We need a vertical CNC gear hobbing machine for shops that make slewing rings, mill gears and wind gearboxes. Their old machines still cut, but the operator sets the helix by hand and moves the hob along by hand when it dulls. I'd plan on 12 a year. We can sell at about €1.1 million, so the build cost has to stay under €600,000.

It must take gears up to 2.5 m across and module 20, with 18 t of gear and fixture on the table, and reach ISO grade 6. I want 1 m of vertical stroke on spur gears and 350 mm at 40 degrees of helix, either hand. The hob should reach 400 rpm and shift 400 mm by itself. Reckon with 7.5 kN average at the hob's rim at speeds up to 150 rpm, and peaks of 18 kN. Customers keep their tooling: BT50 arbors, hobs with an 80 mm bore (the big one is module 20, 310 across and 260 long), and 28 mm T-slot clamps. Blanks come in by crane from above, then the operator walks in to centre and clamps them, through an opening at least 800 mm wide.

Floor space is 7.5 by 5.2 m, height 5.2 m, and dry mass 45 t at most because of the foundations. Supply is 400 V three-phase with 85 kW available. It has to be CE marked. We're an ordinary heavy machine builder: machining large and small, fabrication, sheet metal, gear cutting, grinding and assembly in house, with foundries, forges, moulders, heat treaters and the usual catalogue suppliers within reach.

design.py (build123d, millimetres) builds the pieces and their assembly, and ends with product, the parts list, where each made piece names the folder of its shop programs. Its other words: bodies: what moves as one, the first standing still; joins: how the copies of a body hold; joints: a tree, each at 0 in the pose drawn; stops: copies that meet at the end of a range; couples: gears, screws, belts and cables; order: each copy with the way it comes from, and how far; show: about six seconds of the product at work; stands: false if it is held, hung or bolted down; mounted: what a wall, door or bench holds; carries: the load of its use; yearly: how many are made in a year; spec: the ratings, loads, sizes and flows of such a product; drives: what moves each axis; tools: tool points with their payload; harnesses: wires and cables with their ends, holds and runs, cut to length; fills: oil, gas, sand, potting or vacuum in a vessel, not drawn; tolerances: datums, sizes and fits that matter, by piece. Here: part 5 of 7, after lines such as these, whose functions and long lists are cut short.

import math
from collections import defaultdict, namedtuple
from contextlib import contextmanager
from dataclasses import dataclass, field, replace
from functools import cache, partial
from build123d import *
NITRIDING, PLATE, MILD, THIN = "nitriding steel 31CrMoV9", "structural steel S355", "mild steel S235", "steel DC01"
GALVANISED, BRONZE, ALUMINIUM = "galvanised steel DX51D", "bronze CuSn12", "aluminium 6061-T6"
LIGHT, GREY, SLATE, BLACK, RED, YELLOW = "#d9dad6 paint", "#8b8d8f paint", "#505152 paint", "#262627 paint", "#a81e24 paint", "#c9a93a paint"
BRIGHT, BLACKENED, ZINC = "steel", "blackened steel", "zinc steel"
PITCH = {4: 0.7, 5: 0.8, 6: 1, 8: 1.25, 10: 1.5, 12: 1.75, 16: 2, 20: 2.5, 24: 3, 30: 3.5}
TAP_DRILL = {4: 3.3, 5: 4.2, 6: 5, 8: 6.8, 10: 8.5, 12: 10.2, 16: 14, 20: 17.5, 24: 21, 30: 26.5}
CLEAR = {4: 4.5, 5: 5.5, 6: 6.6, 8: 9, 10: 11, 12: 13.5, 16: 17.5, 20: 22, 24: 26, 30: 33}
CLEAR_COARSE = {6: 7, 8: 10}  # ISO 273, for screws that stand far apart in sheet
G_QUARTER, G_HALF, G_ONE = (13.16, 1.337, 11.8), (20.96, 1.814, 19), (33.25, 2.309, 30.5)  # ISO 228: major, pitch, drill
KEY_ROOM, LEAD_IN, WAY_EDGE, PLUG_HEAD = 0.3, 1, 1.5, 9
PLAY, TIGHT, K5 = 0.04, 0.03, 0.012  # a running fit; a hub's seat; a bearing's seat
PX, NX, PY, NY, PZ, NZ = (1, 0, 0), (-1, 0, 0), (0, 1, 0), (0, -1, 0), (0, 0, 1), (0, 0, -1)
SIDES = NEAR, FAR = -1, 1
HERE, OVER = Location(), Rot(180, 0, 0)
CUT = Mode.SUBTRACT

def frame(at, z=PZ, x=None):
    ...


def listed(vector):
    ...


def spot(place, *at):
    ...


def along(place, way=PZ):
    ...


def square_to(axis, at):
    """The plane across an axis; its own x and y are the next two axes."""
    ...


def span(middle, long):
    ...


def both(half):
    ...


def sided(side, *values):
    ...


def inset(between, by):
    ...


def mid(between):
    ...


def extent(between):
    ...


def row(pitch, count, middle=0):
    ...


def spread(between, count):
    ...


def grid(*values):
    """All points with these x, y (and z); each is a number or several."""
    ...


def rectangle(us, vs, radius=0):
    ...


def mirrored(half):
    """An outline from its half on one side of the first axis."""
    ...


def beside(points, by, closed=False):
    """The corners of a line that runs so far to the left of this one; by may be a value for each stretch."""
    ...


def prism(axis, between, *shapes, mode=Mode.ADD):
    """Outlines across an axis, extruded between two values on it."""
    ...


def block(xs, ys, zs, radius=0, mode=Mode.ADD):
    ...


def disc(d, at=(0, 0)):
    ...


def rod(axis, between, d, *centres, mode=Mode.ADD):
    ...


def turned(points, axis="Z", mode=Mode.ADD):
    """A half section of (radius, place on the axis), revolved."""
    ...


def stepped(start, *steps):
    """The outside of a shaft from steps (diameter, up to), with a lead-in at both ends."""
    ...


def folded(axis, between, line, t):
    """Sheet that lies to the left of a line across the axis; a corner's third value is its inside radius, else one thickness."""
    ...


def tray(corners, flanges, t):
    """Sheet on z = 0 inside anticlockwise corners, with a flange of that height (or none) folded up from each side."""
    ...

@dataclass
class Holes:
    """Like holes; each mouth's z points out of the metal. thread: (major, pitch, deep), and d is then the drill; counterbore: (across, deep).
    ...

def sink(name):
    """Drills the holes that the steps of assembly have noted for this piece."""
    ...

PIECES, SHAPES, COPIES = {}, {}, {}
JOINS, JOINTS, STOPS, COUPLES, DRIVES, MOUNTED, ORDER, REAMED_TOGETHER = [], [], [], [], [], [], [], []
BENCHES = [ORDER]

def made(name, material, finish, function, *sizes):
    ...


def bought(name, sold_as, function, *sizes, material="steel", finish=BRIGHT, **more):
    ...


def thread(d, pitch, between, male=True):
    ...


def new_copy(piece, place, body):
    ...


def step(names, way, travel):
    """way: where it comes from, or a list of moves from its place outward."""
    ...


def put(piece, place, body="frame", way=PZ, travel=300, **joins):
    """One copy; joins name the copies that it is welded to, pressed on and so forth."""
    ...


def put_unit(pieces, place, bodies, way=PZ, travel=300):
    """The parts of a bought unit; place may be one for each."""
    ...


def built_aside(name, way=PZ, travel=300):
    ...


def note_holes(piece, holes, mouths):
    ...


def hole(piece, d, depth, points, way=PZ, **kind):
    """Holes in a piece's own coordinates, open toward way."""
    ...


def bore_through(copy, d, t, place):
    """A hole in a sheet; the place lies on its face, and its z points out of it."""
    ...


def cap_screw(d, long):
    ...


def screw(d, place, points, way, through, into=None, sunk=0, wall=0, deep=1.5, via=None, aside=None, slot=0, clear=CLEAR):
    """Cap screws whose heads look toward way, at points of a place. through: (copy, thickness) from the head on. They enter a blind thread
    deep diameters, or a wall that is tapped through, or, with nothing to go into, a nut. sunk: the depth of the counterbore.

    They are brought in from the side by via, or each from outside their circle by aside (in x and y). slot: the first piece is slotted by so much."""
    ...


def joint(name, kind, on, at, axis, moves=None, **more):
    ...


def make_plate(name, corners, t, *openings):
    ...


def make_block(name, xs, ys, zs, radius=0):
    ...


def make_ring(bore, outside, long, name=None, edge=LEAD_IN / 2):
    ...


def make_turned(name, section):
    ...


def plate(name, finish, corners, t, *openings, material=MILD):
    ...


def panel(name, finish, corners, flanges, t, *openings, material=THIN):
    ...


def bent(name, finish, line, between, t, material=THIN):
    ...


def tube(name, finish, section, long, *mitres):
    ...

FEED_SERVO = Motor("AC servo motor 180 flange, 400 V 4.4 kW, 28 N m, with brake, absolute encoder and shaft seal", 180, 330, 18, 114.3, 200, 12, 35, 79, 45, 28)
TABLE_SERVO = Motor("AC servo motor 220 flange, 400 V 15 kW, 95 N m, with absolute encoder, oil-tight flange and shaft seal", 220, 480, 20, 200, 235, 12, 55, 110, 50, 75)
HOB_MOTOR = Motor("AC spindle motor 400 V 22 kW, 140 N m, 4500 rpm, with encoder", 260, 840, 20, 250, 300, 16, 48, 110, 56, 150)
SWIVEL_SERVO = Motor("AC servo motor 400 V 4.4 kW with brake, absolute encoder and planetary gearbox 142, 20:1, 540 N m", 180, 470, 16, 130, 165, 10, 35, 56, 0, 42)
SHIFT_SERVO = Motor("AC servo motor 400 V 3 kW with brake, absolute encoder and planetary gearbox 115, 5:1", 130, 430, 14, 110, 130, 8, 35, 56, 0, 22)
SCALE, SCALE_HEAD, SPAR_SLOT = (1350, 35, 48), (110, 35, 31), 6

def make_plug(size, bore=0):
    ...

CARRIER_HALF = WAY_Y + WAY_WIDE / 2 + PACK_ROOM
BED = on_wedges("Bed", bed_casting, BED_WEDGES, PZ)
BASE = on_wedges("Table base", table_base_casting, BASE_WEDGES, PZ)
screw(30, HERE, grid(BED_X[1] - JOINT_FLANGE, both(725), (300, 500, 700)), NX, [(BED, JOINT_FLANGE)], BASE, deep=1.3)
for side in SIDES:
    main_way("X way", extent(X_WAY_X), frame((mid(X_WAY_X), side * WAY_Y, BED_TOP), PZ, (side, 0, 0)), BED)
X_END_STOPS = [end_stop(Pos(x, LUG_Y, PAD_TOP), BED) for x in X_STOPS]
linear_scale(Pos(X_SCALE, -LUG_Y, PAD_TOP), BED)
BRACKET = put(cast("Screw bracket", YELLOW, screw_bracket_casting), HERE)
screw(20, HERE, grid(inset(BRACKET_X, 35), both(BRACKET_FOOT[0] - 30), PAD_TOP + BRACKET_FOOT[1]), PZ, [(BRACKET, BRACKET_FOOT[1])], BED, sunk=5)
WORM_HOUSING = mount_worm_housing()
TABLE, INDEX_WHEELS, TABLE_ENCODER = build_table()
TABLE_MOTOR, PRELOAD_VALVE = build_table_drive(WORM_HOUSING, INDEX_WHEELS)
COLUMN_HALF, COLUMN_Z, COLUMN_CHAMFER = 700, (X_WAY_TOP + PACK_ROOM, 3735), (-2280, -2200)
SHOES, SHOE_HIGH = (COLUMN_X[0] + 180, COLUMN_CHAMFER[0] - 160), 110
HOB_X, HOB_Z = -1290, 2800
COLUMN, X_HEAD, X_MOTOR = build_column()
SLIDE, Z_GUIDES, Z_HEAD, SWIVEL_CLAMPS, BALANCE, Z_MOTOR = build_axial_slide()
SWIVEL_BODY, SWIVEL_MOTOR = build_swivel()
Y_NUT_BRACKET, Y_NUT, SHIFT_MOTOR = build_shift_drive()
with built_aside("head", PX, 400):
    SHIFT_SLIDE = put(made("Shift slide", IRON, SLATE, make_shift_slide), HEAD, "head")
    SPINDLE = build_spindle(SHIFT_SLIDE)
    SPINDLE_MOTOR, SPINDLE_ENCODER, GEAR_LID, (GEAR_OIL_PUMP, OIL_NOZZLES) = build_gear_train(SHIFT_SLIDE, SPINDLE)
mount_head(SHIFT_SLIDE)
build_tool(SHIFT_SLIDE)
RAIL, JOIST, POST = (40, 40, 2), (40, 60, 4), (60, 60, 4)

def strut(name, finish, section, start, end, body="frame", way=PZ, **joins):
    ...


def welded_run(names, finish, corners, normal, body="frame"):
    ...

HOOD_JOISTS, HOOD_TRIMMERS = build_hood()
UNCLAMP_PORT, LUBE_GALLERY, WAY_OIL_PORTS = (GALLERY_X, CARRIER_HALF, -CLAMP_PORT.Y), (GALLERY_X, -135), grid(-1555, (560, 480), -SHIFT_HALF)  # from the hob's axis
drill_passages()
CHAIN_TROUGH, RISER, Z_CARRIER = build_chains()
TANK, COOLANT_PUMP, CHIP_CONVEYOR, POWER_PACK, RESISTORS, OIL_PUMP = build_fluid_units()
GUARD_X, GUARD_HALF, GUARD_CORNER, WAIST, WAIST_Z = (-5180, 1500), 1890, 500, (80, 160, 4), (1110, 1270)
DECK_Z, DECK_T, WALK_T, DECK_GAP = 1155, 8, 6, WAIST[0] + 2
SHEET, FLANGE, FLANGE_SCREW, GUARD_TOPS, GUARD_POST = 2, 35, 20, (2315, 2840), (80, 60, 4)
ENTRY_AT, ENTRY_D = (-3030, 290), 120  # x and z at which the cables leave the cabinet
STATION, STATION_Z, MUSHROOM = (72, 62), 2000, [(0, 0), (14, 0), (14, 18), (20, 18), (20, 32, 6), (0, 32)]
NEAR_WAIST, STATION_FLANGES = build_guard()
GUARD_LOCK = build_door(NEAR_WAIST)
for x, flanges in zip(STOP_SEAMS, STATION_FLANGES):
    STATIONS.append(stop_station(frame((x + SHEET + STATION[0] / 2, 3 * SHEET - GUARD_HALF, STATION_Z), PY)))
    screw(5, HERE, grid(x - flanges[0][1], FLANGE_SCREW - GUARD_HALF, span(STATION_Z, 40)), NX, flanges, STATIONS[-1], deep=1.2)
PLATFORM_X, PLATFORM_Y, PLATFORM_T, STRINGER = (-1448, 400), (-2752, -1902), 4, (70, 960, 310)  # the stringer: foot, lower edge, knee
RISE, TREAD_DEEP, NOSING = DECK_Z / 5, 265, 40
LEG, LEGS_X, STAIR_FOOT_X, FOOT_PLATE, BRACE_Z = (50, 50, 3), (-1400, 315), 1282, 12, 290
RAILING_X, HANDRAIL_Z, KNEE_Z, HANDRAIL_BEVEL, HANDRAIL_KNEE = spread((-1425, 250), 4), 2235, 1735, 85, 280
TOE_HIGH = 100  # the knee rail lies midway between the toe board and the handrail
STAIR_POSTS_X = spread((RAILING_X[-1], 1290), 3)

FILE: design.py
LANDING_JOISTS, PLATFORM_TIES, TIE_Z = [*spread((RAILING_X[0], RAILING_X[-1]), 7)[1:-1], LEGS_X[1] - 70], (-1280, -420, 130), 1130
LEVELLING_FOOT = [(0, 0), (40, 0), (40, 8), (14, 22), (12, 36), (8, 36), (8, 124), (0, 124)]


def build_platform():
    """A joist lies under the landing at each inner railing post and between the posts. The far stringer is screwed to the guard's waist rail."""
    foot, lower, knee = STRINGER
    inner, under = inset(PLATFORM_Y, PLATFORM_T), DECK_Z - PLATFORM_T
    legs_y, rail_y, half = inset(inner, LEG[0] / 2), inner[0] + RAIL[0] / 2, RAIL[0] / 2
    step_sheet = lambda name, deep: bent(name, SLATE, [(0, -NOSING), (0, 0), (-deep, 0), (-deep, -NOSING)], span(0, extent(inner)), PLATFORM_T, MILD)
    step_place = lambda k: frame((PLATFORM_X[1] - 6 + k * RISE, mid(inner), DECK_Z - k * RISE), PZ, NY)
    side = [(DECK_Z, PLATFORM_X[0]), (DECK_Z, PLATFORM_X[1]), (foot, PLATFORM_X[1] + DECK_Z - foot, 5), (foot, knee + lower - foot), (lower, knee), (lower, PLATFORM_X[0])]
    with built_aside("platform", NY, 200):
        landing = put(step_sheet("Landing", extent(PLATFORM_X) - 6), step_place(0))
        stringers = [put(plate("Stringer", SLATE, side, PLATFORM_T), square_to("Y", y).location, way=way, weld=landing) for y, way in ((PLATFORM_Y[0], NY), (inner[1], PY))]
        treads = [put(step_sheet("Tread", TREAD_DEEP), step_place(k), way=PX, weld=stringers) for k in range(1, 5)]
        for x in LANDING_JOISTS:
            strut("Landing joist", SLATE, JOIST, *grid(x, inner, under - JOIST[1] / 2), way=NZ, weld=[landing, *stringers])
        bearers = dict(zip(grid(STAIR_FOOT_X, legs_y), stringers))
        for x in LEGS_X:
            legs = [strut("Platform leg", SLATE, LEG, *grid(x, y, (foot + FOOT_PLATE, under)), way=NZ, weld=stringer) for y, stringer in zip(legs_y, stringers)]
            strut("Platform brace", SLATE, RAIL, *grid(x, inset(inner, LEG[0]), BRACE_Z), way=NX, weld=legs)
            bearers |= zip(grid(x, legs_y), legs)
        plate("Foot plate", SLATE, rectangle(span(0, LEG[0]), span(0, LEG[1]), LEG[2]), FOOT_PLATE)
        hole("Foot plate", TAP_DRILL[16], FOOT_PLATE, [(0, 0, FOOT_PLATE)], through=True, thread=(16, PITCH[16], FOOT_PLATE))
        for at, bearer in bearers.items():
            put("Foot plate", Pos(*at, foot), way=NZ, weld=bearer)
        with built_aside("platform railing", PZ, 200):
            corners = [(RAILING_X[0], DECK_Z), (RAILING_X[0], HANDRAIL_Z - HANDRAIL_BEVEL), (RAILING_X[0] + HANDRAIL_BEVEL, HANDRAIL_Z), (HANDRAIL_KNEE, HANDRAIL_Z),
                       (STAIR_POSTS_X[2], HANDRAIL_Z + HANDRAIL_KNEE - STAIR_POSTS_X[2]), (STAIR_POSTS_X[2], RISE)]
            rails = welded_run(("Head post", "Handrail corner", "Handrail", "Stair handrail", "Foot post"), SLATE, [(x, rail_y, z) for x, z in corners], PY)
            posts = [strut("Railing post", SLATE, RAIL, *grid(x, rail_y, (DECK_Z, HANDRAIL_Z - half)), way=PY, weld=rails[2]) for x in RAILING_X[1:]]
            long = HANDRAIL_Z + HANDRAIL_KNEE - STAIR_POSTS_X[1] - half * math.sqrt(2) - 3 * RISE
            posts = [rails[0], *posts, put(tube("Stair post", SLATE, RAIL, long, 0, -45), Pos(STAIR_POSTS_X[1], rail_y, 3 * RISE), way=PY, weld=rails[3]), rails[4]]
            for k in range(3):
                strut("Knee rail", SLATE, RAIL, *grid(inset(RAILING_X[k:k + 2], half), rail_y, KNEE_Z), way=PY, weld=posts[k:k + 2])
            for k, x in enumerate(STAIR_POSTS_X[:2]):
                piece = tube("Stair knee rail", SLATE, RAIL, extent(inset(STAIR_POSTS_X[:2], half)) * math.sqrt(2), -45, -45)
                put(piece, frame((x + half, rail_y, KNEE_Z + STAIR_POSTS_X[0] - x), (1, 0, -1), (1, 0, 1)), way=PY, weld=posts[k + 3:k + 5])
        JOINS.extend([post, floor, "weld"] for post, floor in zip(posts, [*[landing] * 4, *treads[1::2]]))
        toe_board = plate("Toe board", SLATE, rectangle((DECK_Z, DECK_Z + TOE_HIGH), PLATFORM_X, 5), PLATFORM_T)
        put(toe_board, square_to("Y", PLATFORM_Y[0]).location, way=NY, weld=[*posts[:4], stringers[0]])
        piece = bought("Levelling foot", "levelling foot M16, base 80", make_turned, None, LEVELLING_FOOT, finish=SLATE, threads=[thread(16, PITCH[16], (36, 124))])
        step([new_copy(piece, Pos(*at), "frame") for at in bearers], NZ, 60)
    gap = -GUARD_HALF - PLATFORM_Y[1]
    for x in PLATFORM_TIES:
        spacer = put(bought("Tie spacer", "steel spacer sleeve 11 x 30 x 12", make_ring, CLEAR[10], 30, gap, finish=ZINC), frame((x, PLATFORM_Y[1], TIE_Z), PY), travel=200)
        screw(10, HERE, [(x, inner[1], TIE_Z)], NY, [(stringers[1], PLATFORM_T), (spacer, gap)], NEAR_WAIST, wall=WAIST[2])
    return landing


LANDING = build_platform()

# ======================================================================== electrical cabinet and console
CABINET_X, CABINET_Y, CABINET_Z, CABINET_T, FRONT_Y = (-3860, -1450), (-2505, -1897), (170, 2000), 3, -2479
RIM, RIM_GASKET, ROOF_SCREWS = (26, 10), 3, 5
SHELL_TOP = CABINET_Z[1] - CABINET_T - RIM_GASKET
LEAF, LEAF_FLANGE, LEAF_Z, LEAF_GAP = (578, 1800), 22, 1080, 18
LEAVES = row(LEAF[0] + LEAF_GAP, 4, mid(CABINET_X))
SEAL_IN, SEAL_CORNER, SEAL, SEAL_LIP = 16, 16, (12, 6), (4, 20)  # the lip presses 2 into the foam
LOCK_RAMP = (6, 2.5)  # the flat between a tongue's ramps, and their rise
HINGE, HINGE_IN, HINGE_PIN, LEAF_OPENS, LOCK_IN, LOCK_REACH, LOCKS_Z = (14, 90), 8, 7, (105, 109, 109, 90), 46, 42, both(520)
COOLER, COOLER_Z, GRILLES, GRILLE_WIDE = (450, 1210, 160), 1095, {"Upper": (1248, 1638), "Lower": (906, 1092)}, 320
PULL, PULL_AT = (22, 200, 24), (-2012, 1186)
CONSOLE_X, CONSOLE_TOP, CONSOLE_HOLE = (-1730, CABINET_X[1]), 2700, (-1600, -1990)
PANELS_Y, PANEL_WIDE, PANEL_T, BUTTON_HOLE, TOWER_AT, TOWER_TIER = -2230, 483, 6, 22.3, (-1660, -2445), (68, 36)
SWITCH_AT, SWITCH, FLOOR_STOP_AT, SUPPLY_Z = (-2360, 1100), (150, 140, 120), (-2250, 1450), 420
CABLE_BAR_Y, CABLE_BAR_Z = (-2235, -2225), (1030, 1070)  # the motor cables are tied to it
PLATE_X, PLATE_Z, PLATE_T, PLATE_POST = inset(CABINET_X, 60), (430, 1930), 4, (30, 30, 3)
PLATE_Y = CABINET_Y[1] - SHEET - PLATE_POST[1] - PLATE_T
ON_PLATE = frame((0, PLATE_Y, 0), NY)
HAT_RAIL, DUCT, DEVICES_Z, TERMINALS_Z, DRIVES_Z = (35, 15, 1.5), 80, 940, 530, 1410
DUCTS = {"Lower duct": ((-3655, -1655), 690), "Upper duct": ((-3655, -1655), 1190)}
BASE_SLOT = 9  # ducts and top-hat rails are sold with slots in their base, so much longer than wide
DUCT_GAPS = defaultdict(list)  # where fingers are broken out
RELAY_BOARD, BOARD_SCREWS, BOARD_LIFT = (190, 100, 1.6), grid(both(88), both(43)), 24
VALVES, BRAKES = ["UNCLAMP", "PRELOAD", "BALANCE", "CHARGE"], ["BRAKE_X", "BRAKE_Z", "BRAKE_A", "BRAKE_Y"]
CHANNEL_PITCH, CHANNELS_X, SUPPLY_X, INPUT_Y, OUTPUT_Y = 17, 17.5, -68, -42, 40
SUPPLY_D, TRUNK_D = 30, 66  # the bundles that the two entries grip
EARTH_STUD, LUG_T = [(0, 0), (7, 0), (7, 3), (3, 3), (3, 16), (0, 16)], 1

Device = namedtuple("Device", "piece sold_as size grams")
breaker = lambda amps: Device(f"Breaker {amps} A", f"three-pole circuit breaker C {amps} A, 400 V", (54, 90, 70), 380)
STARTER = Device("Small motor starter", "compact motor starter 1 to 4 A, 400 V, control input 24 V", (45, 102, 110), 420)
CONTACTOR = Device("Contactor", "three-pole contactor 400 V 130 A with mirror contact, coil 24 V 15 W", (100, 140, 130), 1700)
TWO_POLE = Device("Transformer breaker", "two-pole circuit breaker D 6 A, 400 V", (36, 90, 70), 250)
FEED_DRIVE = Device("Feed drive", "servo drive 400 V 5 kW with line filter, safe torque off and built-in braking resistor", (135, 300, 230), 5500)
MONITOR = Device("Standstill monitor", "safe sensorless standstill monitor for motors on drives, 690 V, 24 V 2 W", (23, 100, 115), 180)
STRIP = Device("Terminal strip", "strip of 16 feed-through terminals 4 mm2, with plug-in bridges", (100, 56, 48), 160)
RAIL_DEVICES = {
    "K1": CONTACTOR, "K2": CONTACTOR, "switched": Device("Distribution block", "three-pole distribution block 160 A, 400 V, twelve ways a pole", (200, 96, 110), 1300),
    "B breaker": breaker(50), "C breaker": breaker(40), **{f"{axis} breaker": breaker(16) for axis in "XZAY"},
    "hydraulic": Device("Large motor starter", "motor protection breaker 9 to 12.5 A, 400 V", (45, 97, 90), 350), "coolant": STARTER, "conveyor": STARTER,
    "primary": TWO_POLE, "secondary": TWO_POLE, "control": breaker(6), "supply": Device("Power supply", "rail power supply 400 V to 24 V 20 A", (65, 124, 125), 870),
    "fuses": Device("Fuse strip", "24 V distributor with twelve fused and eighteen common terminals 4 mm2", (150, 56, 60), 230),
    "safety": Device("Safety relay", "safety relay for two two-channel inputs, with delayed contacts 10 A and a guard release output, 24 V 3 W", (68, 100, 115), 300),
    **{f"{axis} monitor": MONITOR for axis in "BC"},
    "board": Device("Board carrier", "rail carrier for a circuit board 190 x 100", (*RELAY_BOARD[:2], BOARD_LIFT), 160),
    "controller": Device("Controller", "CNC control unit with drive bus, 16 inputs and 16 outputs, 24 V 50 W", (200, 125, 110), 1800)}
PLATE_DEVICES = {
    "B drive": Device("Spindle drive", "spindle drive 400 V 22 kW with line reactor, safe torque off and braking chopper", (260, 460, 260), 22000),
    "C drive": Device("Table drive", "servo drive 400 V 15 kW with line reactor, safe torque off and braking chopper", (260, 410, 260), 18000),
    **{f"{axis} drive": FEED_DRIVE for axis in "XZAY"}, "transformer": Device("Transformer", "control transformer 400 V to 230 V, 1600 VA", (190, 200, 160), 19000)}
TERMINALS = {"earth": Device("Earth block", "earth terminal block, 28 ways to 70 mm2, bonded to its rail", (200, 70, 50), 900), **{f"X{k}": STRIP for k in (1, 2, 3, 4)}}
DEVICES, DEVICE_EAR, FITTED = RAIL_DEVICES | PLATE_DEVICES | TERMINALS, (24, 4), {}


def seal_line(by):
    """The line on which a door seals, moved outward."""
    return rectangle(*[span(0, size - 2 * SEAL_IN + 2 * by) for size in LEAF], SEAL_CORNER + by)


def make_hinge_leaf(fixed):
    """The door lies toward +x and the frame toward +y."""
    d, long = HINGE
    zs = (-long / 2, 0) if fixed else (PLAY, long / 2)
    with BuildPart() as leaf:
        rod("Z", zs, d)
        block(*((both(2), (0, FRONT_Y - CABINET_Y[0] - HINGE_IN)) if fixed else ((0, LEAF_GAP / 2), both(2))), zs)
        play = 0 if fixed else PLAY
        turned([(0, -3), (HINGE_PIN / 2 + play, -3), (HINGE_PIN / 2 + play, long / 2 - 3 - play), (5 + play, long / 2 - 3 - play), (5 + play, long / 2), (0, long / 2)], mode=Mode.ADD if fixed else CUT)
    return leaf.part


def make_lock_tongue():
    """It reaches along +x behind the cabinet's front, and is turned by a square key. Its ramps draw the door onto the gasket."""
    behind, (flat, rise) = FRONT_Y + CABINET_T - CABINET_Y[0], LOCK_RAMP
    with BuildPart() as tongue:
        turned([(0, -2), (8, -2), (8, 4), (5, 4), (5, 18), (8, 18), (8, behind), (0, behind)])
        block((-10, LOCK_REACH), both(10), (behind, behind + 4), 6)
        prism("X", (10, LOCK_REACH), *[[(side * flat / 2, behind), *grid(side * 10, (behind, behind + rise))] for side in SIDES], mode=CUT)
        block(both(4), both(4), (-2, 3), mode=CUT)
    return tongue.part


def make_hat_rail(name, between):
    wide, high, t = HAT_RAIL
    with BuildPart() as rail:
        prism("X", between, [p[::-1] for p in mirrored([(0, 13.5), (high - t, 13.5), (high - t, wide / 2), (high, wide / 2), (high, 13.5 - t), (t, 13.5 - t)])])
        sink(name)
    return rail.part


def make_rail_device(name, size):
    """It lies on the rail at z = 0, and its two barbs catch behind the rail's lips."""
    (wide, high, deep), lip = size, HAT_RAIL[0] / 2
    with BuildPart() as device:
        half = [(0, lip), (-HAT_RAIL[2], lip), (-HAT_RAIL[2], lip - 0.6), (-4, lip), (-4, lip + 1.5), (0, lip + 1.5), (0, high / 2), (deep, high / 2)]
        prism("X", span(0, wide), [p[::-1] for p in mirrored(half)])
        if name == "Board carrier":
            prism("Z", (deep - 6, deep), rectangle(span(0, wide - 26), span(0, high)), rectangle(span(0, wide), span(0, high - 26)), mode=CUT)
        sink(name)
    return device.part


def make_plate_device(name, size):
    wide, high, deep = size
    with BuildPart() as device:
        block(span(0, wide), span(0, high), (0, deep))
        block(span(0, wide), span(0, high + 2 * DEVICE_EAR[0]), (0, DEVICE_EAR[1]), 4)
        sink(name)
    return device.part


def make_channel(name, between, wide, high):
    with BuildPart() as channel:
        block(between, span(0, wide), (0, high))
        block(between, span(0, wide - 3), (1.5, high), mode=CUT)
        if DUCT_GAPS[name]:
            prism("Z", (10, high), *[rectangle(span(x, gap), sided(side, 1, wide)) for x, side, gap in DUCT_GAPS[name]], mode=CUT)
        sink(name)
    return channel.part


def make_front_panel(name, high, deep, windows):
    with BuildPart() as front:
        block(span(0, PANEL_WIDE), span(0, high), (0, PANEL_T), 6)
        block((80 - PANEL_WIDE / 2, PANEL_WIDE / 2 - 22), span(0, high - 44), (-deep, 0))
        prism("Z", (PANEL_T - 2, PANEL_T), *[rectangle(*window) for window in windows], mode=CUT)
        sink(name)
    return front.part


def make_key_pad(xs, ys):
    with BuildPart() as pad:
        block(xs, ys, (PANEL_T - 2, PANEL_T - 1))
        prism("Z", (PANEL_T - 1, PANEL_T + 1), *[rectangle(span(x, 22), span(y, 22)) for x, y in grid(*[row(28, int(extent(each) / 28), mid(each)) for each in (xs, ys)])])
    return pad.part


def make_grille(zs):
    with BuildPart() as grille:
        block(span(0, GRILLE_WIDE), zs, (COOLER[2], COOLER[2] + 5), 6)
        prism("Z", (COOLER[2] + 1, COOLER[2] + 5), *[rectangle(span(0, GRILLE_WIDE - 24), span(z, 12)) for z in row(22, int(extent(zs) / 22) - 1, mid(zs))], mode=CUT)
    return grille.part


def ring_nut(place, body="frame", path=None):
    piece = bought("Ring nut", "ring nut M22 x 1.5", make_ring, 22, 28, 4, finish=ZINC, threads=[thread(22, 1.5, (0, 4), False)])
    put(piece, place, body, path or along(place), 120)


def stop_button(place, on, t):
    sold_as = "emergency stop button 22 mm, two NC contacts, 24 V"
    button = bought("Stop button", sold_as, make_turned, None, [(0, -45), (11, -45), (11, 0), *MUSHROOM[1:]], material="PA66", finish="red plastic", threads=[thread(22, 1.5, (0, -45))])
    collar = bought("Stop button collar", sold_as, make_ring, 22, 60, 2, material="PA66", finish="yellow plastic")
    button, _ = put_unit([button, collar], [place * Pos(0, 0, 2), place], ["frame"] * 2, along(place), 80)
    bore_through(on, BUTTON_HOLE, t, place)
    ring_nut(place * Pos(0, 0, -t) * OVER)
    return button


def earth_stud(place, on):
    piece = bought("Earth stud", "earthing weld stud M6 with contact flange and paint cap", make_turned, None, EARTH_STUD, threads=[thread(6, PITCH[6], (3, 16))])
    return put(piece, place, COPIES[on].body, along(place), 30, weld=on)


def upright_plate(name, finish, axis, at, corners, t, *openings, material=THIN, **how):
    return put(plate(name, finish, corners, t, *openings, material=material), square_to(axis, at).location, **how)


def leaf_place(k):
    """Its z points into the cabinet, and its x from the hinges to the locks. Three doors hang on their left, the fourth on its right."""
    return frame((LEAVES[k], CABINET_Y[0], LEAF_Z), PY, PX if k < 3 else NX)

def hang_leaf(k, front):
    place, body, hand = leaf_place(k), f"cabinet door {k + 1}", 1 if k < 3 else -1
    vents = [rectangle(span(0, GRILLE_WIDE), (LEAF_Z - zs[1], LEAF_Z - zs[0]), 10) for zs in GRILLES.values()] * (k == 1)
    door = put(panel({1: "Cooler door", 3: "Handle door"}.get(k, "Cabinet door"), LIGHT, rectangle(*[span(0, size) for size in LEAF]), [LEAF_FLANGE] * 4, SHEET, *vents), place, body, NY)
    stud = earth_stud(place * Pos(90 - LEAF[0] / 2, hand * (LEAF[1] / 2 - 160), SHEET), door)
    pins = [place * frame((-(LEAF[0] + LEAF_GAP) / 2, z, HINGE_IN), NY) for z in LOCKS_Z]
    for pin in pins:
        leaves = [bought(f"Hinge {part} leaf", "weld-on hinge 90", make_hinge_leaf, part == "frame", finish=LIGHT) for part in ("frame", "door")]
        leaves = put_unit(leaves, pin, ["frame", body], NY, 60)
        JOINS.extend([leaf, on, "weld"] for leaf, on in zip(leaves, (front, door)))
    joint(body, "hinge", "frame", pins[0].position, along(pins[0], NZ), range=(0, LEAF_OPENS[k]), after={f"{body} lock {n}": 90 for n in (1, 2)})
    return door, stud


def fit_leaf(door):
    """A foam gasket all round, and two locks that take a key."""
    _, place, body = COPIES[door]
    gasket = bought("Door gasket", "foamed-in-place polyurethane door gasket 12 x 6", make_plate, None, seal_line(SEAL[0] / 2), SEAL[1], seal_line(-SEAL[0] / 2), material="foam", finish="black rubber")
    gasket = new_copy(gasket, place * Pos(0, 0, SHEET), body)
    BENCHES[-1].append({"put": [gasket], "in_place": "poured"})
    JOINS.append([gasket, door, "glue"])
    sold_as = "quarter-turn cabinet lock for a square key, sealed, with stops and detent"
    section = [(8 + PLAY, -4), (11, -4), (11, SHEET), (14, SHEET), (14, 18 - PLAY), (5 + PLAY, 18 - PLAY), (5 + PLAY, 4 + PLAY), (8 + PLAY, 4 + PLAY)]
    unit = [bought("Lock case", sold_as, make_turned, None, section, material="zinc", finish=ZINC, threads=[thread(22, 1.5, (SHEET, -4))]), bought("Lock tongue", sold_as, make_lock_tongue, finish=ZINC)]
    for n, z in enumerate(LOCKS_Z, 1):
        seat, name = place * Pos(LEAF[0] / 2 - LOCK_IN, z), f"{body} lock {n}"
        lock = put_unit(unit, seat, [body, name], PY, 120)
        bore_through(door, BUTTON_HOLE, SHEET, seat * OVER)
        ring_nut(seat * OVER, body)
        joint(name, "hinge", body, seat.position, PY, range=(0, 90), holds_by=lock)


def build_shell():
    xs, zs = inset(CABINET_X, CABINET_T), (CABINET_Z[0], SHELL_TOP - RIM[1])
    plan = rectangle(inset(CABINET_X, -2 * CABINET_T), sided(NEAR, CABINET_Y[0], CABINET_Y[1] + 2 * CABINET_T))
    plinth = put(panel("Plinth", LIGHT, plan, [CABINET_Z[0]] * 4, CABINET_T, *[disc(CLEAR[12], at) for at in beside(plan, 70, closed=True)], material=MILD), Pos(0, 0, CABINET_Z[0]) * OVER)
    back = upright_plate("Cabinet back", LIGHT, "Y", CABINET_Y[1] - SHEET, rectangle(zs, xs), SHEET, disc(ENTRY_D, ENTRY_AT[::-1]), weld=plinth)
    posts = [strut("Plate post", LIGHT, PLATE_POST, *grid(x, CABINET_Y[1] - SHEET - PLATE_POST[1] / 2, PLATE_Z), way=NY, weld=back) for x in spread(inset(PLATE_X, 25), 4)]
    sides = [upright_plate(name, LIGHT, "X", x, rectangle(CABINET_Y, zs), CABINET_T, weld=[plinth, back]) for name, x in (("Cabinet switch side", CABINET_X[0]), ("Cabinet side", xs[1]))]
    upright_plate("Cable bar", LIGHT, "Y", CABLE_BAR_Y[0], rectangle(CABLE_BAR_Z, xs), extent(CABLE_BAR_Y), material=MILD, way=NY, weld=sides)
    openings = [[(LEAF_Z + v, x + u, radius) for u, v, radius in seal_line(-SEAL_LIP[0] / 2)] for x in LEAVES]
    front = upright_plate("Cabinet front", LIGHT, "Y", FRONT_Y, rectangle(zs, xs), CABINET_T, *openings, weld=[plinth, *sides])
    plan = rectangle(CABINET_X, CABINET_Y)
    rim = put(plate("Cabinet rim", LIGHT, plan, RIM[1], rim_opening()), Pos(0, 0, zs[1]), weld=[back, front, *sides])
    for k in range(len(LEAVES)):
        lip = plate("Seal lip", LIGHT, seal_line(SEAL_LIP[0] / 2), SEAL_LIP[1], seal_line(-SEAL_LIP[0] / 2))
        put(lip, leaf_place(k) * Pos(0, 0, FRONT_Y - CABINET_Y[0] - SEAL_LIP[1]), way=NY, weld=front)
    studs = [earth_stud(Pos(spot(leaf_place(k), 90 - LEAF[0] / 2, 0, 0).X, FRONT_Y + 150, CABINET_Z[0]), plinth) for k in range(len(LEAVES))]
    studs += [earth_stud(Pos(LEAVES[2] - 350, PLATE_Y - 40, CABINET_Z[0]), plinth), earth_stud(frame((xs[0], mid(CABINET_Y) - 100, SHELL_TOP - 180), PX), sides[0])]
    MOUNTED.append(plinth)
    return back, posts, sides[0], rim, studs, [hang_leaf(k, front) for k in range(len(LEAVES))]


def rim_opening():
    return rectangle(inset(CABINET_X, RIM[0] + 6), (FRONT_Y + RIM[0], CABINET_Y[1] - RIM[0]), 5)


def line_up(devices, start, gap):
    """The middle of each, side by side."""
    for label, device in devices.items():
        yield label, device, start + device.size[0] / 2
        start += device.size[0] + gap


def build_mounting_plate():
    """The heavy units hang on four M8 screws in tapped holes, and so come off from the front. The plate has two holes for slings."""
    eyes = [disc(30, at) for at in grid(inset(PLATE_X, 70), PLATE_Z[1] - 40)]
    board = put(plate("Mounting plate", ZINC, rectangle(PLATE_X, PLATE_Z, 5), PLATE_T, *eyes, material=GALVANISED), ON_PLATE * Pos(0, 0, -PLATE_T))
    for label, device, x in line_up(PLATE_DEVICES, PLATE_X[0] + 130, 40):
        wide, high, _ = device.size
        place = ON_PLATE * Pos(x, DRIVES_Z + high / 2)
        seats = grid(both(wide / 2 - 20), both((high + DEVICE_EAR[0]) / 2), DEVICE_EAR[1])
        FITTED[label] = put(bought(device.piece, device.sold_as, make_plate_device, device.piece, device.size, material="aluminium", finish=SLATE, grams=device.grams), place, way=NY)
        d, seats = (8, seats) if device.grams > 10000 else (5, seats[::3])
        screw(d, place, seats, PZ, [(FITTED[label], DEVICE_EAR[1])], board, wall=PLATE_T)
    for name, (xs, z) in DUCTS.items():
        FITTED[name] = put(bought(name, "slotted wiring duct 80 x 80, 2 m", make_channel, name, xs, DUCT, DUCT, material="PVC", finish="grey plastic"), ON_PLATE * Pos(0, z), way=NY)
        screw(5, ON_PLATE, grid(spread(inset(xs, 160), 3), z + 28, 1.5), PZ, [(FITTED[name], 1.5)], board, wall=PLATE_T, slot=BASE_SLOT)
    for name, devices, z, start, long, gap in (("Mounting rail", RAIL_DEVICES, DEVICES_Z, -3655, 2000, 7), ("Terminal rail", TERMINALS, TERMINALS_Z, -2655, 1000, 70)):
        rail = bought(name, f"top-hat rail EN 60715 TH 35-15, {long} long", make_hat_rail, name, (start, start + long), finish=ZINC)
        rail = put(rail, ON_PLATE * Pos(0, z), way=NY)
        screw(6, ON_PLATE, grid(spread((start + 15, start + long - 15), long // 500 + 1), z, HAT_RAIL[2]), PZ, [(rail, HAT_RAIL[2])], board, wall=PLATE_T, slot=BASE_SLOT)
        for label, device, x in line_up(devices, start + 30, gap):
            piece = bought(device.piece, device.sold_as, make_rail_device, device.piece, device.size, material="PA66", finish="light grey plastic", grams=device.grams)
            FITTED[label] = put(piece, ON_PLATE * Pos(x, z, HAT_RAIL[1]), way=NY, travel=60, snap=rail)
    place = COPIES[FITTED["board"]].place * Pos(0, 0, BOARD_LIFT)
    relays = put(plate("Relay board", "green plastic", rectangle(*[span(0, size) for size in RELAY_BOARD[:2]]), RELAY_BOARD[2], material="FR4"), place, way=NY)
    screw(4, place, [(*at, RELAY_BOARD[2]) for at in BOARD_SCREWS], PZ, [(relays, RELAY_BOARD[2])], FITTED["board"], deep=2)
    return board, relays


def front_panel(name, sold_as, z, high, deep, grams, console, inlays):
    """inlays: the screen and key pads, each with its window."""
    place = frame((CABINET_X[1], PANELS_Y, z), PX)
    unit = [bought(name, sold_as, make_front_panel, name, high, deep, list(inlays.values()), material="aluminium", finish=BLACK, grams=grams)]
    for inlay, window in inlays.items():
        unit.append(bought(inlay, sold_as, make_block, None, *[inset(each, 1.5) for each in window], (PANEL_T - 2, PANEL_T), material="glass", finish="#b4c4d6 plastic") if "screen" in inlay else
                    bought(inlay, sold_as, make_key_pad, *window, material="ABS", finish="light grey plastic"))
    with built_aside(name, PX, 120):
        FITTED[name], *bonded = put_unit(unit, place, ["frame"] * len(unit))
        JOINS.extend([inlay, FITTED[name], "glue"] for inlay in bonded)
        if "Machine" in name:
            FITTED["console stop"] = stop_button(place * Pos(45 - PANEL_WIDE / 2, 22, PANEL_T), FITTED[name], PANEL_T)
    screw(4, place, grid(both(PANEL_WIDE / 2 - 8), both(high / 2 - 12), PANEL_T), PZ, [(FITTED[name], PANEL_T)], console, wall=CABINET_T)


FRONT_PANELS = {"CNC panel": ("CNC operator panel 19 inch, 24 V 60 W", 2527, 266, 70, 5500), "Machine panel": ("machine control panel 19 inch, 24 V 10 W", 2308, 155, 50, 2000)}
INLAYS = [{"CNC screen": ((-205, 35), (-90, 105)), "CNC key pad": ((70, 220), (-100, 110))}, {"Machine key pad": ((-140, 200), (-58, 58))}]


def make_console():
    with BuildPart() as console:
        folded("Z", (CABINET_Z[1], CONSOLE_TOP - CABINET_T), rectangle(CONSOLE_X, CABINET_Y), CABINET_T)
        prism("X", (CABINET_X[1] - CABINET_T, CABINET_X[1]), *[rectangle(span(PANELS_Y, PANEL_WIDE - 36), span(z, high - 36), 4) for _, z, high, *_ in FRONT_PANELS.values()], mode=CUT)
        sink("Console")
    return console.part


def build_cabinet_roof(rim):
    plan, lid_z = rectangle(CABINET_X, CABINET_Y), CABINET_Z[1] - CABINET_T
    gasket = bought("Roof gasket", "self-adhesive EPDM foam frame, 4 thick, pressed to 3", make_plate, "Roof gasket", plan, RIM_GASKET, rim_opening(), material="foam", finish="light grey plastic")
    gasket = put(gasket, Pos(0, 0, SHELL_TOP), glue=rim)
    with built_aside("cabinet roof"):
        roof = put(plate("Cabinet roof", LIGHT, plan, CABINET_T, rectangle(inset(CONSOLE_X, 45), inset(CABINET_Y, 60), 20), material=THIN), Pos(0, 0, lid_z))
        stud = earth_stud(frame((CABINET_X[0] + 230, mid(CABINET_Y) - 60, lid_z), NZ), roof)
        console = put(made("Console", THIN, LIGHT, make_console), HERE, weld=roof)
        back = upright_plate("Console back", LIGHT, "X", CONSOLE_X[0], rectangle(inset(CABINET_Y, CABINET_T), (CABINET_Z[1], CONSOLE_TOP - CABINET_T)), CABINET_T, weld=[roof, console])
        top = put(plate("Console top", LIGHT, rectangle(CONSOLE_X, CABINET_Y, 2 * CABINET_T), CABINET_T, material=THIN), Pos(0, 0, CONSOLE_TOP - CABINET_T), weld=[console, back])
        place, (d, high), sold_as = Pos(*TOWER_AT, CONSOLE_TOP), TOWER_TIER, "LED light tower 68, three tiers, 24 V 6 W"
        unit = [bought("Light tower foot", sold_as, make_turned, None, stepped(-14, (22, 0), (d, 8)), material="PC", finish="white plastic", threads=[thread(22, 1.5, (0, -14))]),
                *[bought(f"Light tower {colour}", sold_as, make_turned, None, rectangle((0, d / 2), (8 + k * high, 8 + (k + 1) * high)), material="PC", finish=f"{colour} plastic", grams=70)
                  for k, colour in enumerate(("blue", "yellow", "red", "black"))]]
        FITTED["tower"] = put_unit(unit, place, ["frame"] * len(unit))[0]
        bore_through(top, BUTTON_HOLE, CABINET_T, place)
        ring_nut(place * Pos(0, 0, -CABINET_T) * OVER, path=[(0, 0, -30), (60, 200, 0), (0, 0, -800)])
    rows = (FRONT_Y + 14, CABINET_Y[1] - 13)
    screw(6, HERE, [*grid(spread((CABINET_X[0] + 16, CONSOLE_X[0] - 30), ROOF_SCREWS), rows, CABINET_Z[1]), *grid(CABINET_X[1] - 20, span(PANELS_Y, 300), CABINET_Z[1])], PZ,
          [(roof, CABINET_T), (gasket, RIM_GASKET)], rim, wall=RIM[1], clear=CLEAR_COARSE)
    return console, stud


def build_cabinet():
    with built_aside("cabinet shell", NY, 300):
        back, posts, side, rim, studs, leaves = build_shell()
    for door, _ in leaves:
        fit_leaf(door)
    place, sold_as = frame((LEAVES[1], CABINET_Y[0], 0), NY), "cabinet cooler 1500 W, 230 V 700 W, with its sealing frame"
    unit = [bought("Cabinet cooler", sold_as, make_block, "Cabinet cooler", span(0, COOLER[0]), span(COOLER_Z, COOLER[1]), (0, COOLER[2]), 8, finish=LIGHT, grams=40000),
            *[bought(f"{name} cooler grille", sold_as, make_grille, zs, material="ABS", finish="grey plastic") for name, zs in GRILLES.items()]]
    FITTED["cooler"] = put_unit(unit, place, [COPIES[leaves[1][0]].body] * 3, NY)[0]
    screw(8, place, grid(both(COOLER[0] / 2 - 25), span(COOLER_Z, COOLER[1] - 50), -SHEET), NZ, [(leaves[1][0], SHEET)], FITTED["cooler"], via=(0, 120, 0), clear=CLEAR_COARSE)
    place, (wide, long, out) = frame((PULL_AT[0], CABINET_Y[0], PULL_AT[1]), NY), PULL
    pull = bought("Door pull", "cabinet bow handle 200", make_plate, "Door pull", mirrored([(0, long / 2 - 24), (0, long / 2), (out, long / 2, 8)]) + mirrored([(out - 7, 24 - long / 2, 4)]), wide,
                  material="PA66", finish="black plastic")
    pull = put(pull, place * frame((wide / 2, 0, 0), NX, PZ), COPIES[leaves[3][0]].body, NY)
    screw(5, place, grid(0, both(long / 2 - 12), -SHEET), NZ, [(leaves[3][0], SHEET)], pull, deep=2, via=(0, 120, 0))
    with built_aside("mounting plate", [(0, -20, 0), (0, 0, 1700)]):
        board, relays = build_mounting_plate()
    for post in posts:
        levels = [PLATE_Z[0] + 25, PLATE_Z[1] - 20] + [1300] * (post in posts[:2])  # a third under the heavy drives
        screw(8, ON_PLATE, grid(COPIES[post].place.position.X, levels, 0), PZ, [(board, PLATE_T)], post, wall=PLATE_POST[2], via=(0, -400, 0))
    outside = lambda at: frame((CABINET_X[0], *at), NX)
    switch = bought("Main switch", "three-pole fused main switch 160 A, 400 V, fuses 125 A, with tap terminals", make_block, "Main switch", span(0, SWITCH[0]), span(0, SWITCH[1]),
                    (-CABINET_T - SWITCH[2], -CABINET_T), 4, material="PA66", finish="black plastic", grams=1900)
    FITTED["switch"] = put(switch, outside(SWITCH_AT), way=PX, travel=40)
    handle = put(bought("Main switch handle", "padlockable main switch handle with shaft", make_switch_handle, material="PA66", finish="red plastic"), outside(SWITCH_AT), way=NX)
    bore_through(side, 13, CABINET_T, outside(SWITCH_AT))
    screw(5, outside(SWITCH_AT), grid(both(34), both(34), 6), PZ, [(handle, 6), (side, CABINET_T)], FITTED["switch"], deep=2)
    FITTED["floor stop"] = stop_button(outside(FLOOR_STOP_AT), side, CABINET_T)
    bore_through(side, 60, CABINET_T, outside((SWITCH_AT[0], SUPPLY_Z)))
    entries = [cable_entry("Supply entry", 60, SUPPLY_D, CABINET_T, outside((SWITCH_AT[0], SUPPLY_Z)), side),
               cable_entry("Cable entry", ENTRY_D, TRUNK_D, SHEET, frame((ENTRY_AT[0], CABINET_Y[1], ENTRY_AT[1]), PY), back)]
    console, roof_stud = build_cabinet_roof(rim)
    for (name, sizes), inlays in zip(FRONT_PANELS.items(), INLAYS):
        front_panel(name, *sizes, console, inlays)
    return board, relays, entries, list(zip(studs, [*(stud for _, stud in leaves), None, roof_stud]))


def make_switch_handle():
    with BuildPart() as handle:
        block(both(44), both(44), (0, 6), 6)
        rod("Z", (-CABINET_T, 0), 12)
        rod("Z", (6, 18), 64)
        block(both(9), both(42), (6, 42), 8)
        sink("Main switch handle")
    return handle.part


def cable_entry(name, hole_d, bore, t, place, on):
    r = hole_d / 2
    section = [(bore / 2, 2), (r + 2, 2), (r + 2, 0), (r, 0), (r, -t), (r + 8, -t), (r + 8, -t - 16), (bore / 2, -t - 16)]
    piece = bought(name, f"split cable entry grommet IP54 with strain relief, for a hole of {hole_d}", make_turned, None, section, material="rubber NBR", finish="black rubber", flexible=True)
    return put(piece, place, way=along(place, NZ), travel=40, snap=on)


MOUNTING_PLATE, RELAYS, CABLE_ENTRIES, EARTH_STUDS = build_cabinet()

# ======================================================================== wiring and hoses
# Supplies
#   400 V three-phase, 110 A: from the works through the fused main switch and two contactors in series to the distribution block.
#     Breakers feed the drives: B 50 A, C 40 A, X, Z, A and Y 16 A. Starters feed the power pack 11 A, the coolant pump 3.4 A and the conveyor 1.1 A.
#   230 V, 6 A: from the control transformer to the cabinet cooler (X4) and the lubricator (X2).
#   24 V, 20 A: from the power supply through the fuse strip to controller, panels, drives, safety relay and relay board.
# Each motor has a power and an encoder cable to its drive; the scales of X and Z and the angle encoders of B and C go to the drives' second inputs.
# B and C brake into the resistors behind the cabinet. The four stop buttons in series and the guard lock (X3) open the safety relay, which stops the drives
# and then drops their torque, both contactors, and the relay board's supply for all brakes and valves.
# A spring keeps the door locked. The safety relay releases it only when the torque is off and the monitors on the motors of B and C both report standstill.
# Protective conductors go from the earth block to bed and column (16 mm2), and to trough, guard, decks and walkways (6 mm2); a strap joins the platform to the cabinet.
HARNESSES = []
PHASES, EARTH = ("L1", "L2", "L3"), "green-yellow"
MOTORS = {"B": (SPINDLE_MOTOR[0], HOB_MOTOR, 25, 44), "C": (TABLE_MOTOR[0], TABLE_SERVO, 10, 30), "X": (X_MOTOR[0], FEED_SERVO, 2.5, 10),
          "Z": (Z_MOTOR[0], FEED_SERVO, 2.5, 10), "A": (SWIVEL_MOTOR[0], SWIVEL_SERVO, 2.5, 10), "Y": (SHIFT_MOTOR[0], SHIFT_SERVO, 1.5, 7)}  # with mm2 and amps
SENSORS = {"B": (SPINDLE_ENCODER, (0, 75, 18), NZ), "C": (TABLE_ENCODER, (0, 75, 18), PY),
           "X": (X_HEAD, (-SCALE_HEAD[0] / 2, 0, 13), NX), "Z": (Z_HEAD, (-SCALE_HEAD[0] / 2, 0, 13), NZ)}  # with the place and the way of its lead
TRAY, TRAY_Z, BRIDGE, BRIDGE_PITCH, FIRST_BRIDGE = (150, 60), 33, (30, 18, 7), 300, 50
NEAR_TRAY_Y, CENTRE_TRAY_Y, UNITS_TRAY_Y, FRONT_TRAY_X, MOTOR_TRAY_X, HOSE_LANE = -1250, 170, 890, 980, -4580, 55
TIE_MOUNT, LAID_RADIUS = (28, 22, 9), 100
PLUGS = {"M40": (90, 46), "M23": (64, 28), "M17": (52, 21), "M12": (40, 15), "RJ45": (22, 13), "ferrule": (5, 0), "ring": (11, 0)}  # long, across
ADAPTER, NON_RETURN = ("Hose adapter", "screw-in hose adapter G1/4", G_QUARTER, 8), ("Non-return valve", "screw-in non-return valve G1", G_ONE, 0)
DISTRIBUTOR, OUTLET_PITCH, FEED_PIPE, MAIN_PIPE, PACK_INLET = (110, 84, 30), 22, 4, 6, 7  # a pack's inlet lies so far from its back
DISTRIBUTORS = {"X": (mid(SHOES), COLUMN_HALF, COLUMN_Z[0] + 22), "Z": (LUBE_GALLERY[0], CARRIER_HALF, HOB_Z + LUBE_GALLERY[1])}  # on the far side; the near ones lie opposite
BOND_Z = 620


class Harness:
    def __init__(self, name, dressed=False, **when):
        """Single wires are dressed by hand; cables and hoses spring, and are cut to their way."""
        self.ends, self.holds, self.runs, self.wires, self.cables = {}, {}, [], [], []
        self.dressed, self.pins, self.widths, self.at = dressed, defaultdict(int), {}, {}
        HARNESSES.append({"name": name, **when, "ends": self.ends, "holds": self.holds, "runs": self.runs, "wires": self.wires, "cables": self.cables})

    def end(self, name, copy, by, place, wide=None, **more):
        """It comes out along the place's z; wide: the length of a row of terminals."""
        self.ends[name], self.widths[name] = {"on": copy, "by": by, "at": listed(place.position), "out": along(place), "row": along(place, PX), **more}, wide
        long, across = PLUGS.get(by.split()[0], (0, 0))
        self.at[name] = spot(place, 0, 0, long - across / 2) + Vector(more["exit"]) * across / 2 if "exit" in more else spot(place, 0, 0, long)
        return name

    def inlet(self, name, on, place, fitting=ADAPTER):
        copy, mouth = screw_in(fitting, on, place)
        return self.end(name, copy, "fitting", mouth, **({"after": copy} if fitting == NON_RETURN else {}))

    def earth_screw(self, name, on, at, face, out, wall=0, hidden=False):
        """A ring lug under a screw of its own, on a spot that is left bare. One that is hidden later goes on with its piece."""
        (piece, seat, body), place = COPIES[on], frame(at, face)
        note_holes(piece, Holes(TAP_DRILL[6], wall or 21, through=bool(wall), thread=(6, PITCH[6], wall or 18)), [seat.inverse() * place])
        bolt = put(cap_screw(6, 8 if wall else 16), place * Pos(0, 0, LUG_T), body, face, 15)
        if hidden:
            follow(on, ORDER.pop(), ORDER)
        return self.end(name, bolt, "ring M6", frame(at, out, face), **({"after": bolt} if hidden else {}))

    def bond(self, name, mm2, via, *seat, **how):
        """From the earth block; it leaves the bundle at the hold that begins its way."""
        self.run(*via, self.earth_screw(name, *seat, **how))
        self.wire("PE", "earth", name, mm2, f"flex {EARTH}", 0)

    def hold(self, name, at, way, **how):
        self.holds[name], self.at[name] = {**how, "at": listed(at), "along": listed(way)}, Vector(at)
        return name

    def tie(self, name, place, on, d, wall=0, hidden=False):
        """A bundle of d along the place's x, on a base that is stuck to sheet or a mount that is screwed in. Either goes on with its piece, as does a tie that is hidden later."""
        piece, seat, body = COPIES[on]
        if 0 < wall < CABINET_T:
            mount = put(bought("Tie base", "self-adhesive cable tie base 28", make_tie_mount, 0, material="PA66", finish="black plastic"), place, body, along(place), 20, glue=on)
        else:
            bought("Tie mount", "cable tie mount 28 with stud M6", make_tie_mount, 8, material="PA66", finish="black plastic", threads=[thread(6, PITCH[6], (0, -8))])
            mount = put("Tie mount", place, body, along(place), 20)
            note_holes(piece, Holes(TAP_DRILL[6], wall or 13, through=bool(wall), thread=(6, PITCH[6], wall or 10)), [seat.inverse() * place])
        follow(on, ORDER.pop(), ORDER)
        return self.hold(name, spot(place, 0, 0, TIE_MOUNT[2] + d / 2 + 1), along(place, PX), tie=mount, **({"after": mount} if hidden else {}))

    def in_tray(self, tray, k, d, aside=0):
        place = COPIES[TRAYS[tray]].place
        return self.hold(f"{tray} tray {k}", spot(place, FIRST_BRIDGE + k * BRIDGE_PITCH, aside, BRIDGE[2] + d / 2 + 1), along(place, PX), tie=TRAYS[tray])

    def cut_length(self, start, points, end):
        corners = [self.at[start], *map(Vector, points), self.at[end]]
        legs = [b - a for a, b in zip(corners, corners[1:])]
        saved = sum((2 - math.pi / 2) * min(LAID_RADIUS, a.length, b.length) * (a.get_angle(b) / 90) ** 2 for a, b in zip(legs, legs[1:]))
        return math.ceil(sum(leg.length for leg in legs) - saved) + 1

    def run(self, *via, long=None, inside=None, **how):
        """Ends and holds, with the points that lead it between them; long: the length of a loop; inside: its duct or tray."""
        stops, laid = [k for k, each in enumerate(via) if isinstance(each, str)], [via[0]]
        how |= {"dressed": True, "in": inside} if inside else {"dressed": True} if self.dressed else {}
        for i, j in zip(stops, stops[1:]):
            laid += [*([] if "dressed" in how else [long or self.cut_length(via[i], via[i + 1:j], via[j])]), *map(listed, via[i + 1:j]), via[j]]
        self.runs.append({"via": laid, **how})

    def pin(self, end):
        self.pins[end] += 1
        if self.widths.get(end):
            self.ends[end]["pitch"] = round(min(20, self.widths[end] / self.pins[end]), 2)
        return str(self.pins[end])

    def wire(self, net, start, end, mm2=0.75, colour="blue", amps=0.1):
        self.wires.append([net, *[each if "." in each else f"{each}.{self.pin(each)}" for each in (start, end)], f"{mm2} mm2 {colour}", amps])

    def cable(self, kind, start, end, cores=(), **more):
        """cores: net, colour and amps of each."""
        cores = [[net, self.pin(start), self.pin(end), colour, amps] for net, colour, amps in cores]
        self.cables.append({"kind": kind, "from": start, "to": end, **({"cores": cores} if cores else {}), **more})


def screw_in(fitting, on, place):
    """It goes into a port when that piece goes on. Gives the copy, and the place of its hose."""
    piece, sold_as, size, bore = fitting
    bought(piece, sold_as, make_plug, size, bore, finish=ZINC, threads=[thread(*size[:2], (0, -12))])
    copy = put(piece, place, COPIES[on].body, along(place), 20)
    follow(on, ORDER.pop(), ORDER)
    return copy, place * Pos(0, 0, PLUG_HEAD)


def follow(copy, new_step, steps):
    for k, each in enumerate(list(steps)):
        if copy in each.get("put", []):
            steps.insert(k + 1, new_step)
        follow(copy, new_step, each.get("steps", []))


def make_tie_mount(stud):
    long, wide, high = TIE_MOUNT
    with BuildPart() as mount:
        block(span(0, long), span(0, wide), (0, 3), 4)
        block(both(8), span(0, wide), (3, high))
        block(both(5), span(0, wide), (3, high - 3), mode=CUT)
        if stud:
            rod("Z", (-stud, 0), 6)
    return mount.part


def make_cable_tray(long):
    with BuildPart() as channel:
        add(make_channel(None, (0, long), *TRAY))
        bridges = grid(list(range(FIRST_BRIDGE, long, BRIDGE_PITCH)), row(HOSE_LANE, 3))
        for t, mode in ((0, Mode.ADD), (1.5, CUT)):
            prism("Z", (t, BRIDGE[2] - t), *[rectangle(span(x, BRIDGE[0] - 2 * t), span(y, BRIDGE[1])) for x, y in bridges], mode=mode)
    return channel.part


def device_edge(label, side, x=0, out=DUCT / 2):
    """A place on a device's top or foot, so far out from the mounting plate."""
    middle = COPIES[FITTED[label]].place.position
    return frame((middle.X + x, PLATE_Y - out, middle.Z + side * DEVICES[label].size[1] / 2), (0, 0, side))


def three_phase(net, amps):
    return [*[(f"{net} {phase}", colour, amps) for phase, colour in zip(PHASES, ("brown", "black", "grey"))], ("PE", EARTH, 0)]


def signals(*nets, amps=0.1):
    return [(net, "black", amps) for net in nets]


def stop_nets(k):
    """Both channels, in and out of one button of the chain."""
    return [f"STOP {channel}{k + n}" for channel in "AB" for n in (0, 1)]


MAINS_230, DOOR_NETS = [("L", "brown", 4), ("N", "blue", 4), ("PE", EARTH, 0)], ["+24V", "GND", "DOOR A", "DOOR B", "UNLOCK"]
PUMPS = {"hydraulic": (4, 11), "coolant": (2.5, 3.4), "conveyor": (2.5, 1.1)}
VALVE_NETS = [*(net for valve in VALVES for net in (valve, "GND")), "+24V", "PRESSURE"]

def cabinet_wires():
    """Net, from, to, mm2, colour, amps. An end is a device's top row of terminals, or its foot."""
    for axis, (*_, mm2, amps) in MOTORS.items():
        mm2 = {25: 25, 10: 16}.get(mm2, 2.5)
        for phase in PHASES:
            yield f"K2 {phase}", "switched foot", f"{axis} breaker foot", mm2, "black", amps
            yield f"{axis} {phase}", f"{axis} breaker", f"{axis} drive foot", mm2, "black", amps
        yield "PE", "earth", f"{axis} drive foot", min(mm2, 16), EARTH, 0
    for pump, (mm2, amps) in PUMPS.items():
        for phase in PHASES:
            yield f"K2 {phase}", "switched", pump, mm2, "black", amps
            yield f"{pump.upper()} {phase}", f"{pump} foot", "X1", mm2, "black", amps
        yield "PE", "earth", "X1", mm2, EARTH, 0
    for phase in PHASES:
        yield from ((phase, "taps", "control", 2.5, "black", 1), (f"G {phase}", "control foot", "supply foot", 1.5, "black", 1))
    for phase, pole in zip(PHASES, "LN"):
        yield from ((phase, "taps", "primary foot", 2.5, "black", 4), (f"T {phase}", "primary", "transformer foot", 1.5, "black", 4), (f"T {pole}", "transformer foot", "secondary", 1.5, "red", 5))
    for strip in ("X4", "X2"):
        yield from [*((pole, "secondary foot", strip, 1.5, "red", 4) for pole in "LN"), ("PE", "earth", strip, 1.5, EARTH, 0)]
    yield from ((net, "earth", end, 2.5, EARTH, 0) for net, end in (("PE", "transformer foot"), ("PE>T N", "transformer foot"), ("PE", "supply foot"), ("PE>GND", "supply")))
    chain = [f"{axis} drive foot" for axis in reversed(MOTORS)]
    for k, net in enumerate(("+24V", "GND"), 1):
        yield from ((net, "supply", "fuses", 6, "blue", 18), (net, "fuses", f"J1.{k}", 1.5, "blue", 9), (net, "fuses foot", "X3"))
        yield from ((net, "fuses", end, 0.75, "blue", 2.5) for end in ("controller", "safety", "CNC panel", "Machine panel"))
        yield from ((net, *link, 0.75, "blue", 3) for link in zip(["fuses", *chain], chain))
    yield from (("TORQUE ON", *link) for link in zip(["safety", *chain], chain))
    yield from (("+24V", "J2.1", "safety foot", 1.5, "blue", 9), ("SAFE", "J2.2", "safety foot", 1.5, "blue", 9))
    for n, net in enumerate(VALVES + BRAKES, 1):
        load = "X2" if net in VALVES else f"{net[-1]} drive foot"
        yield from ((f"IN_{net}", "controller foot", f"J3.{n}"), (net, f"J{n + 10}.1", load, 0.75, "blue", 1.25), ("GND", f"J{n + 10}.2", load, 0.75, "blue", 1.25))
    yield from (("+24V", "fuses foot", "X2"), ("PRESSURE", "controller foot", "X2"))
    for source, coil in (("safety", "K1"), ("safety", "K2"), ("controller", "coolant"), ("controller", "conveyor")):
        yield from ((f"{coil.upper()} ON", source, coil, 0.75, "blue", 0.7), ("GND", "fuses", coil, 0.75, "blue", 0.7))
    yield from (("MIRROR 1", "safety foot", "K1 foot"), ("MIRROR 2", "K1 foot", "K2 foot"), ("MIRROR 3", "K2 foot", "safety foot"), ("RESET", "controller", "safety"), ("READY", "controller", "safety"))
    yield from (("DOOR A", "safety foot", "X3"), ("DOOR B", "safety foot", "X3"), ("UNLOCK", "safety foot", "X3"))
    yield from (("OPEN", "controller foot", "B monitor foot"), ("B STILL", "B monitor foot", "C monitor foot"), ("STANDSTILL", "C monitor foot", "safety foot"))
    for axis in "BC":
        yield from ((f"{axis} MOTOR {phase}", f"{axis} drive foot", f"{axis} monitor", 2.5, "black", 0.01) for phase in PHASES)
        yield from ((net, "fuses foot", f"{axis} monitor foot") for net in ("+24V", "GND"))
    for channel in "AB":
        yield from ((f"STOP {channel}{k}", *link) for k, link in ((0, ("safety", "console stop")), (1, ("console stop", "floor stop")), (2, ("floor stop", "X3")), (4, ("X3", "safety foot"))))
    yield from [*((f"LAMP {colour}", "controller", "tower") for colour in ("BLUE", "YELLOW", "RED")), ("GND", "fuses", "tower")]
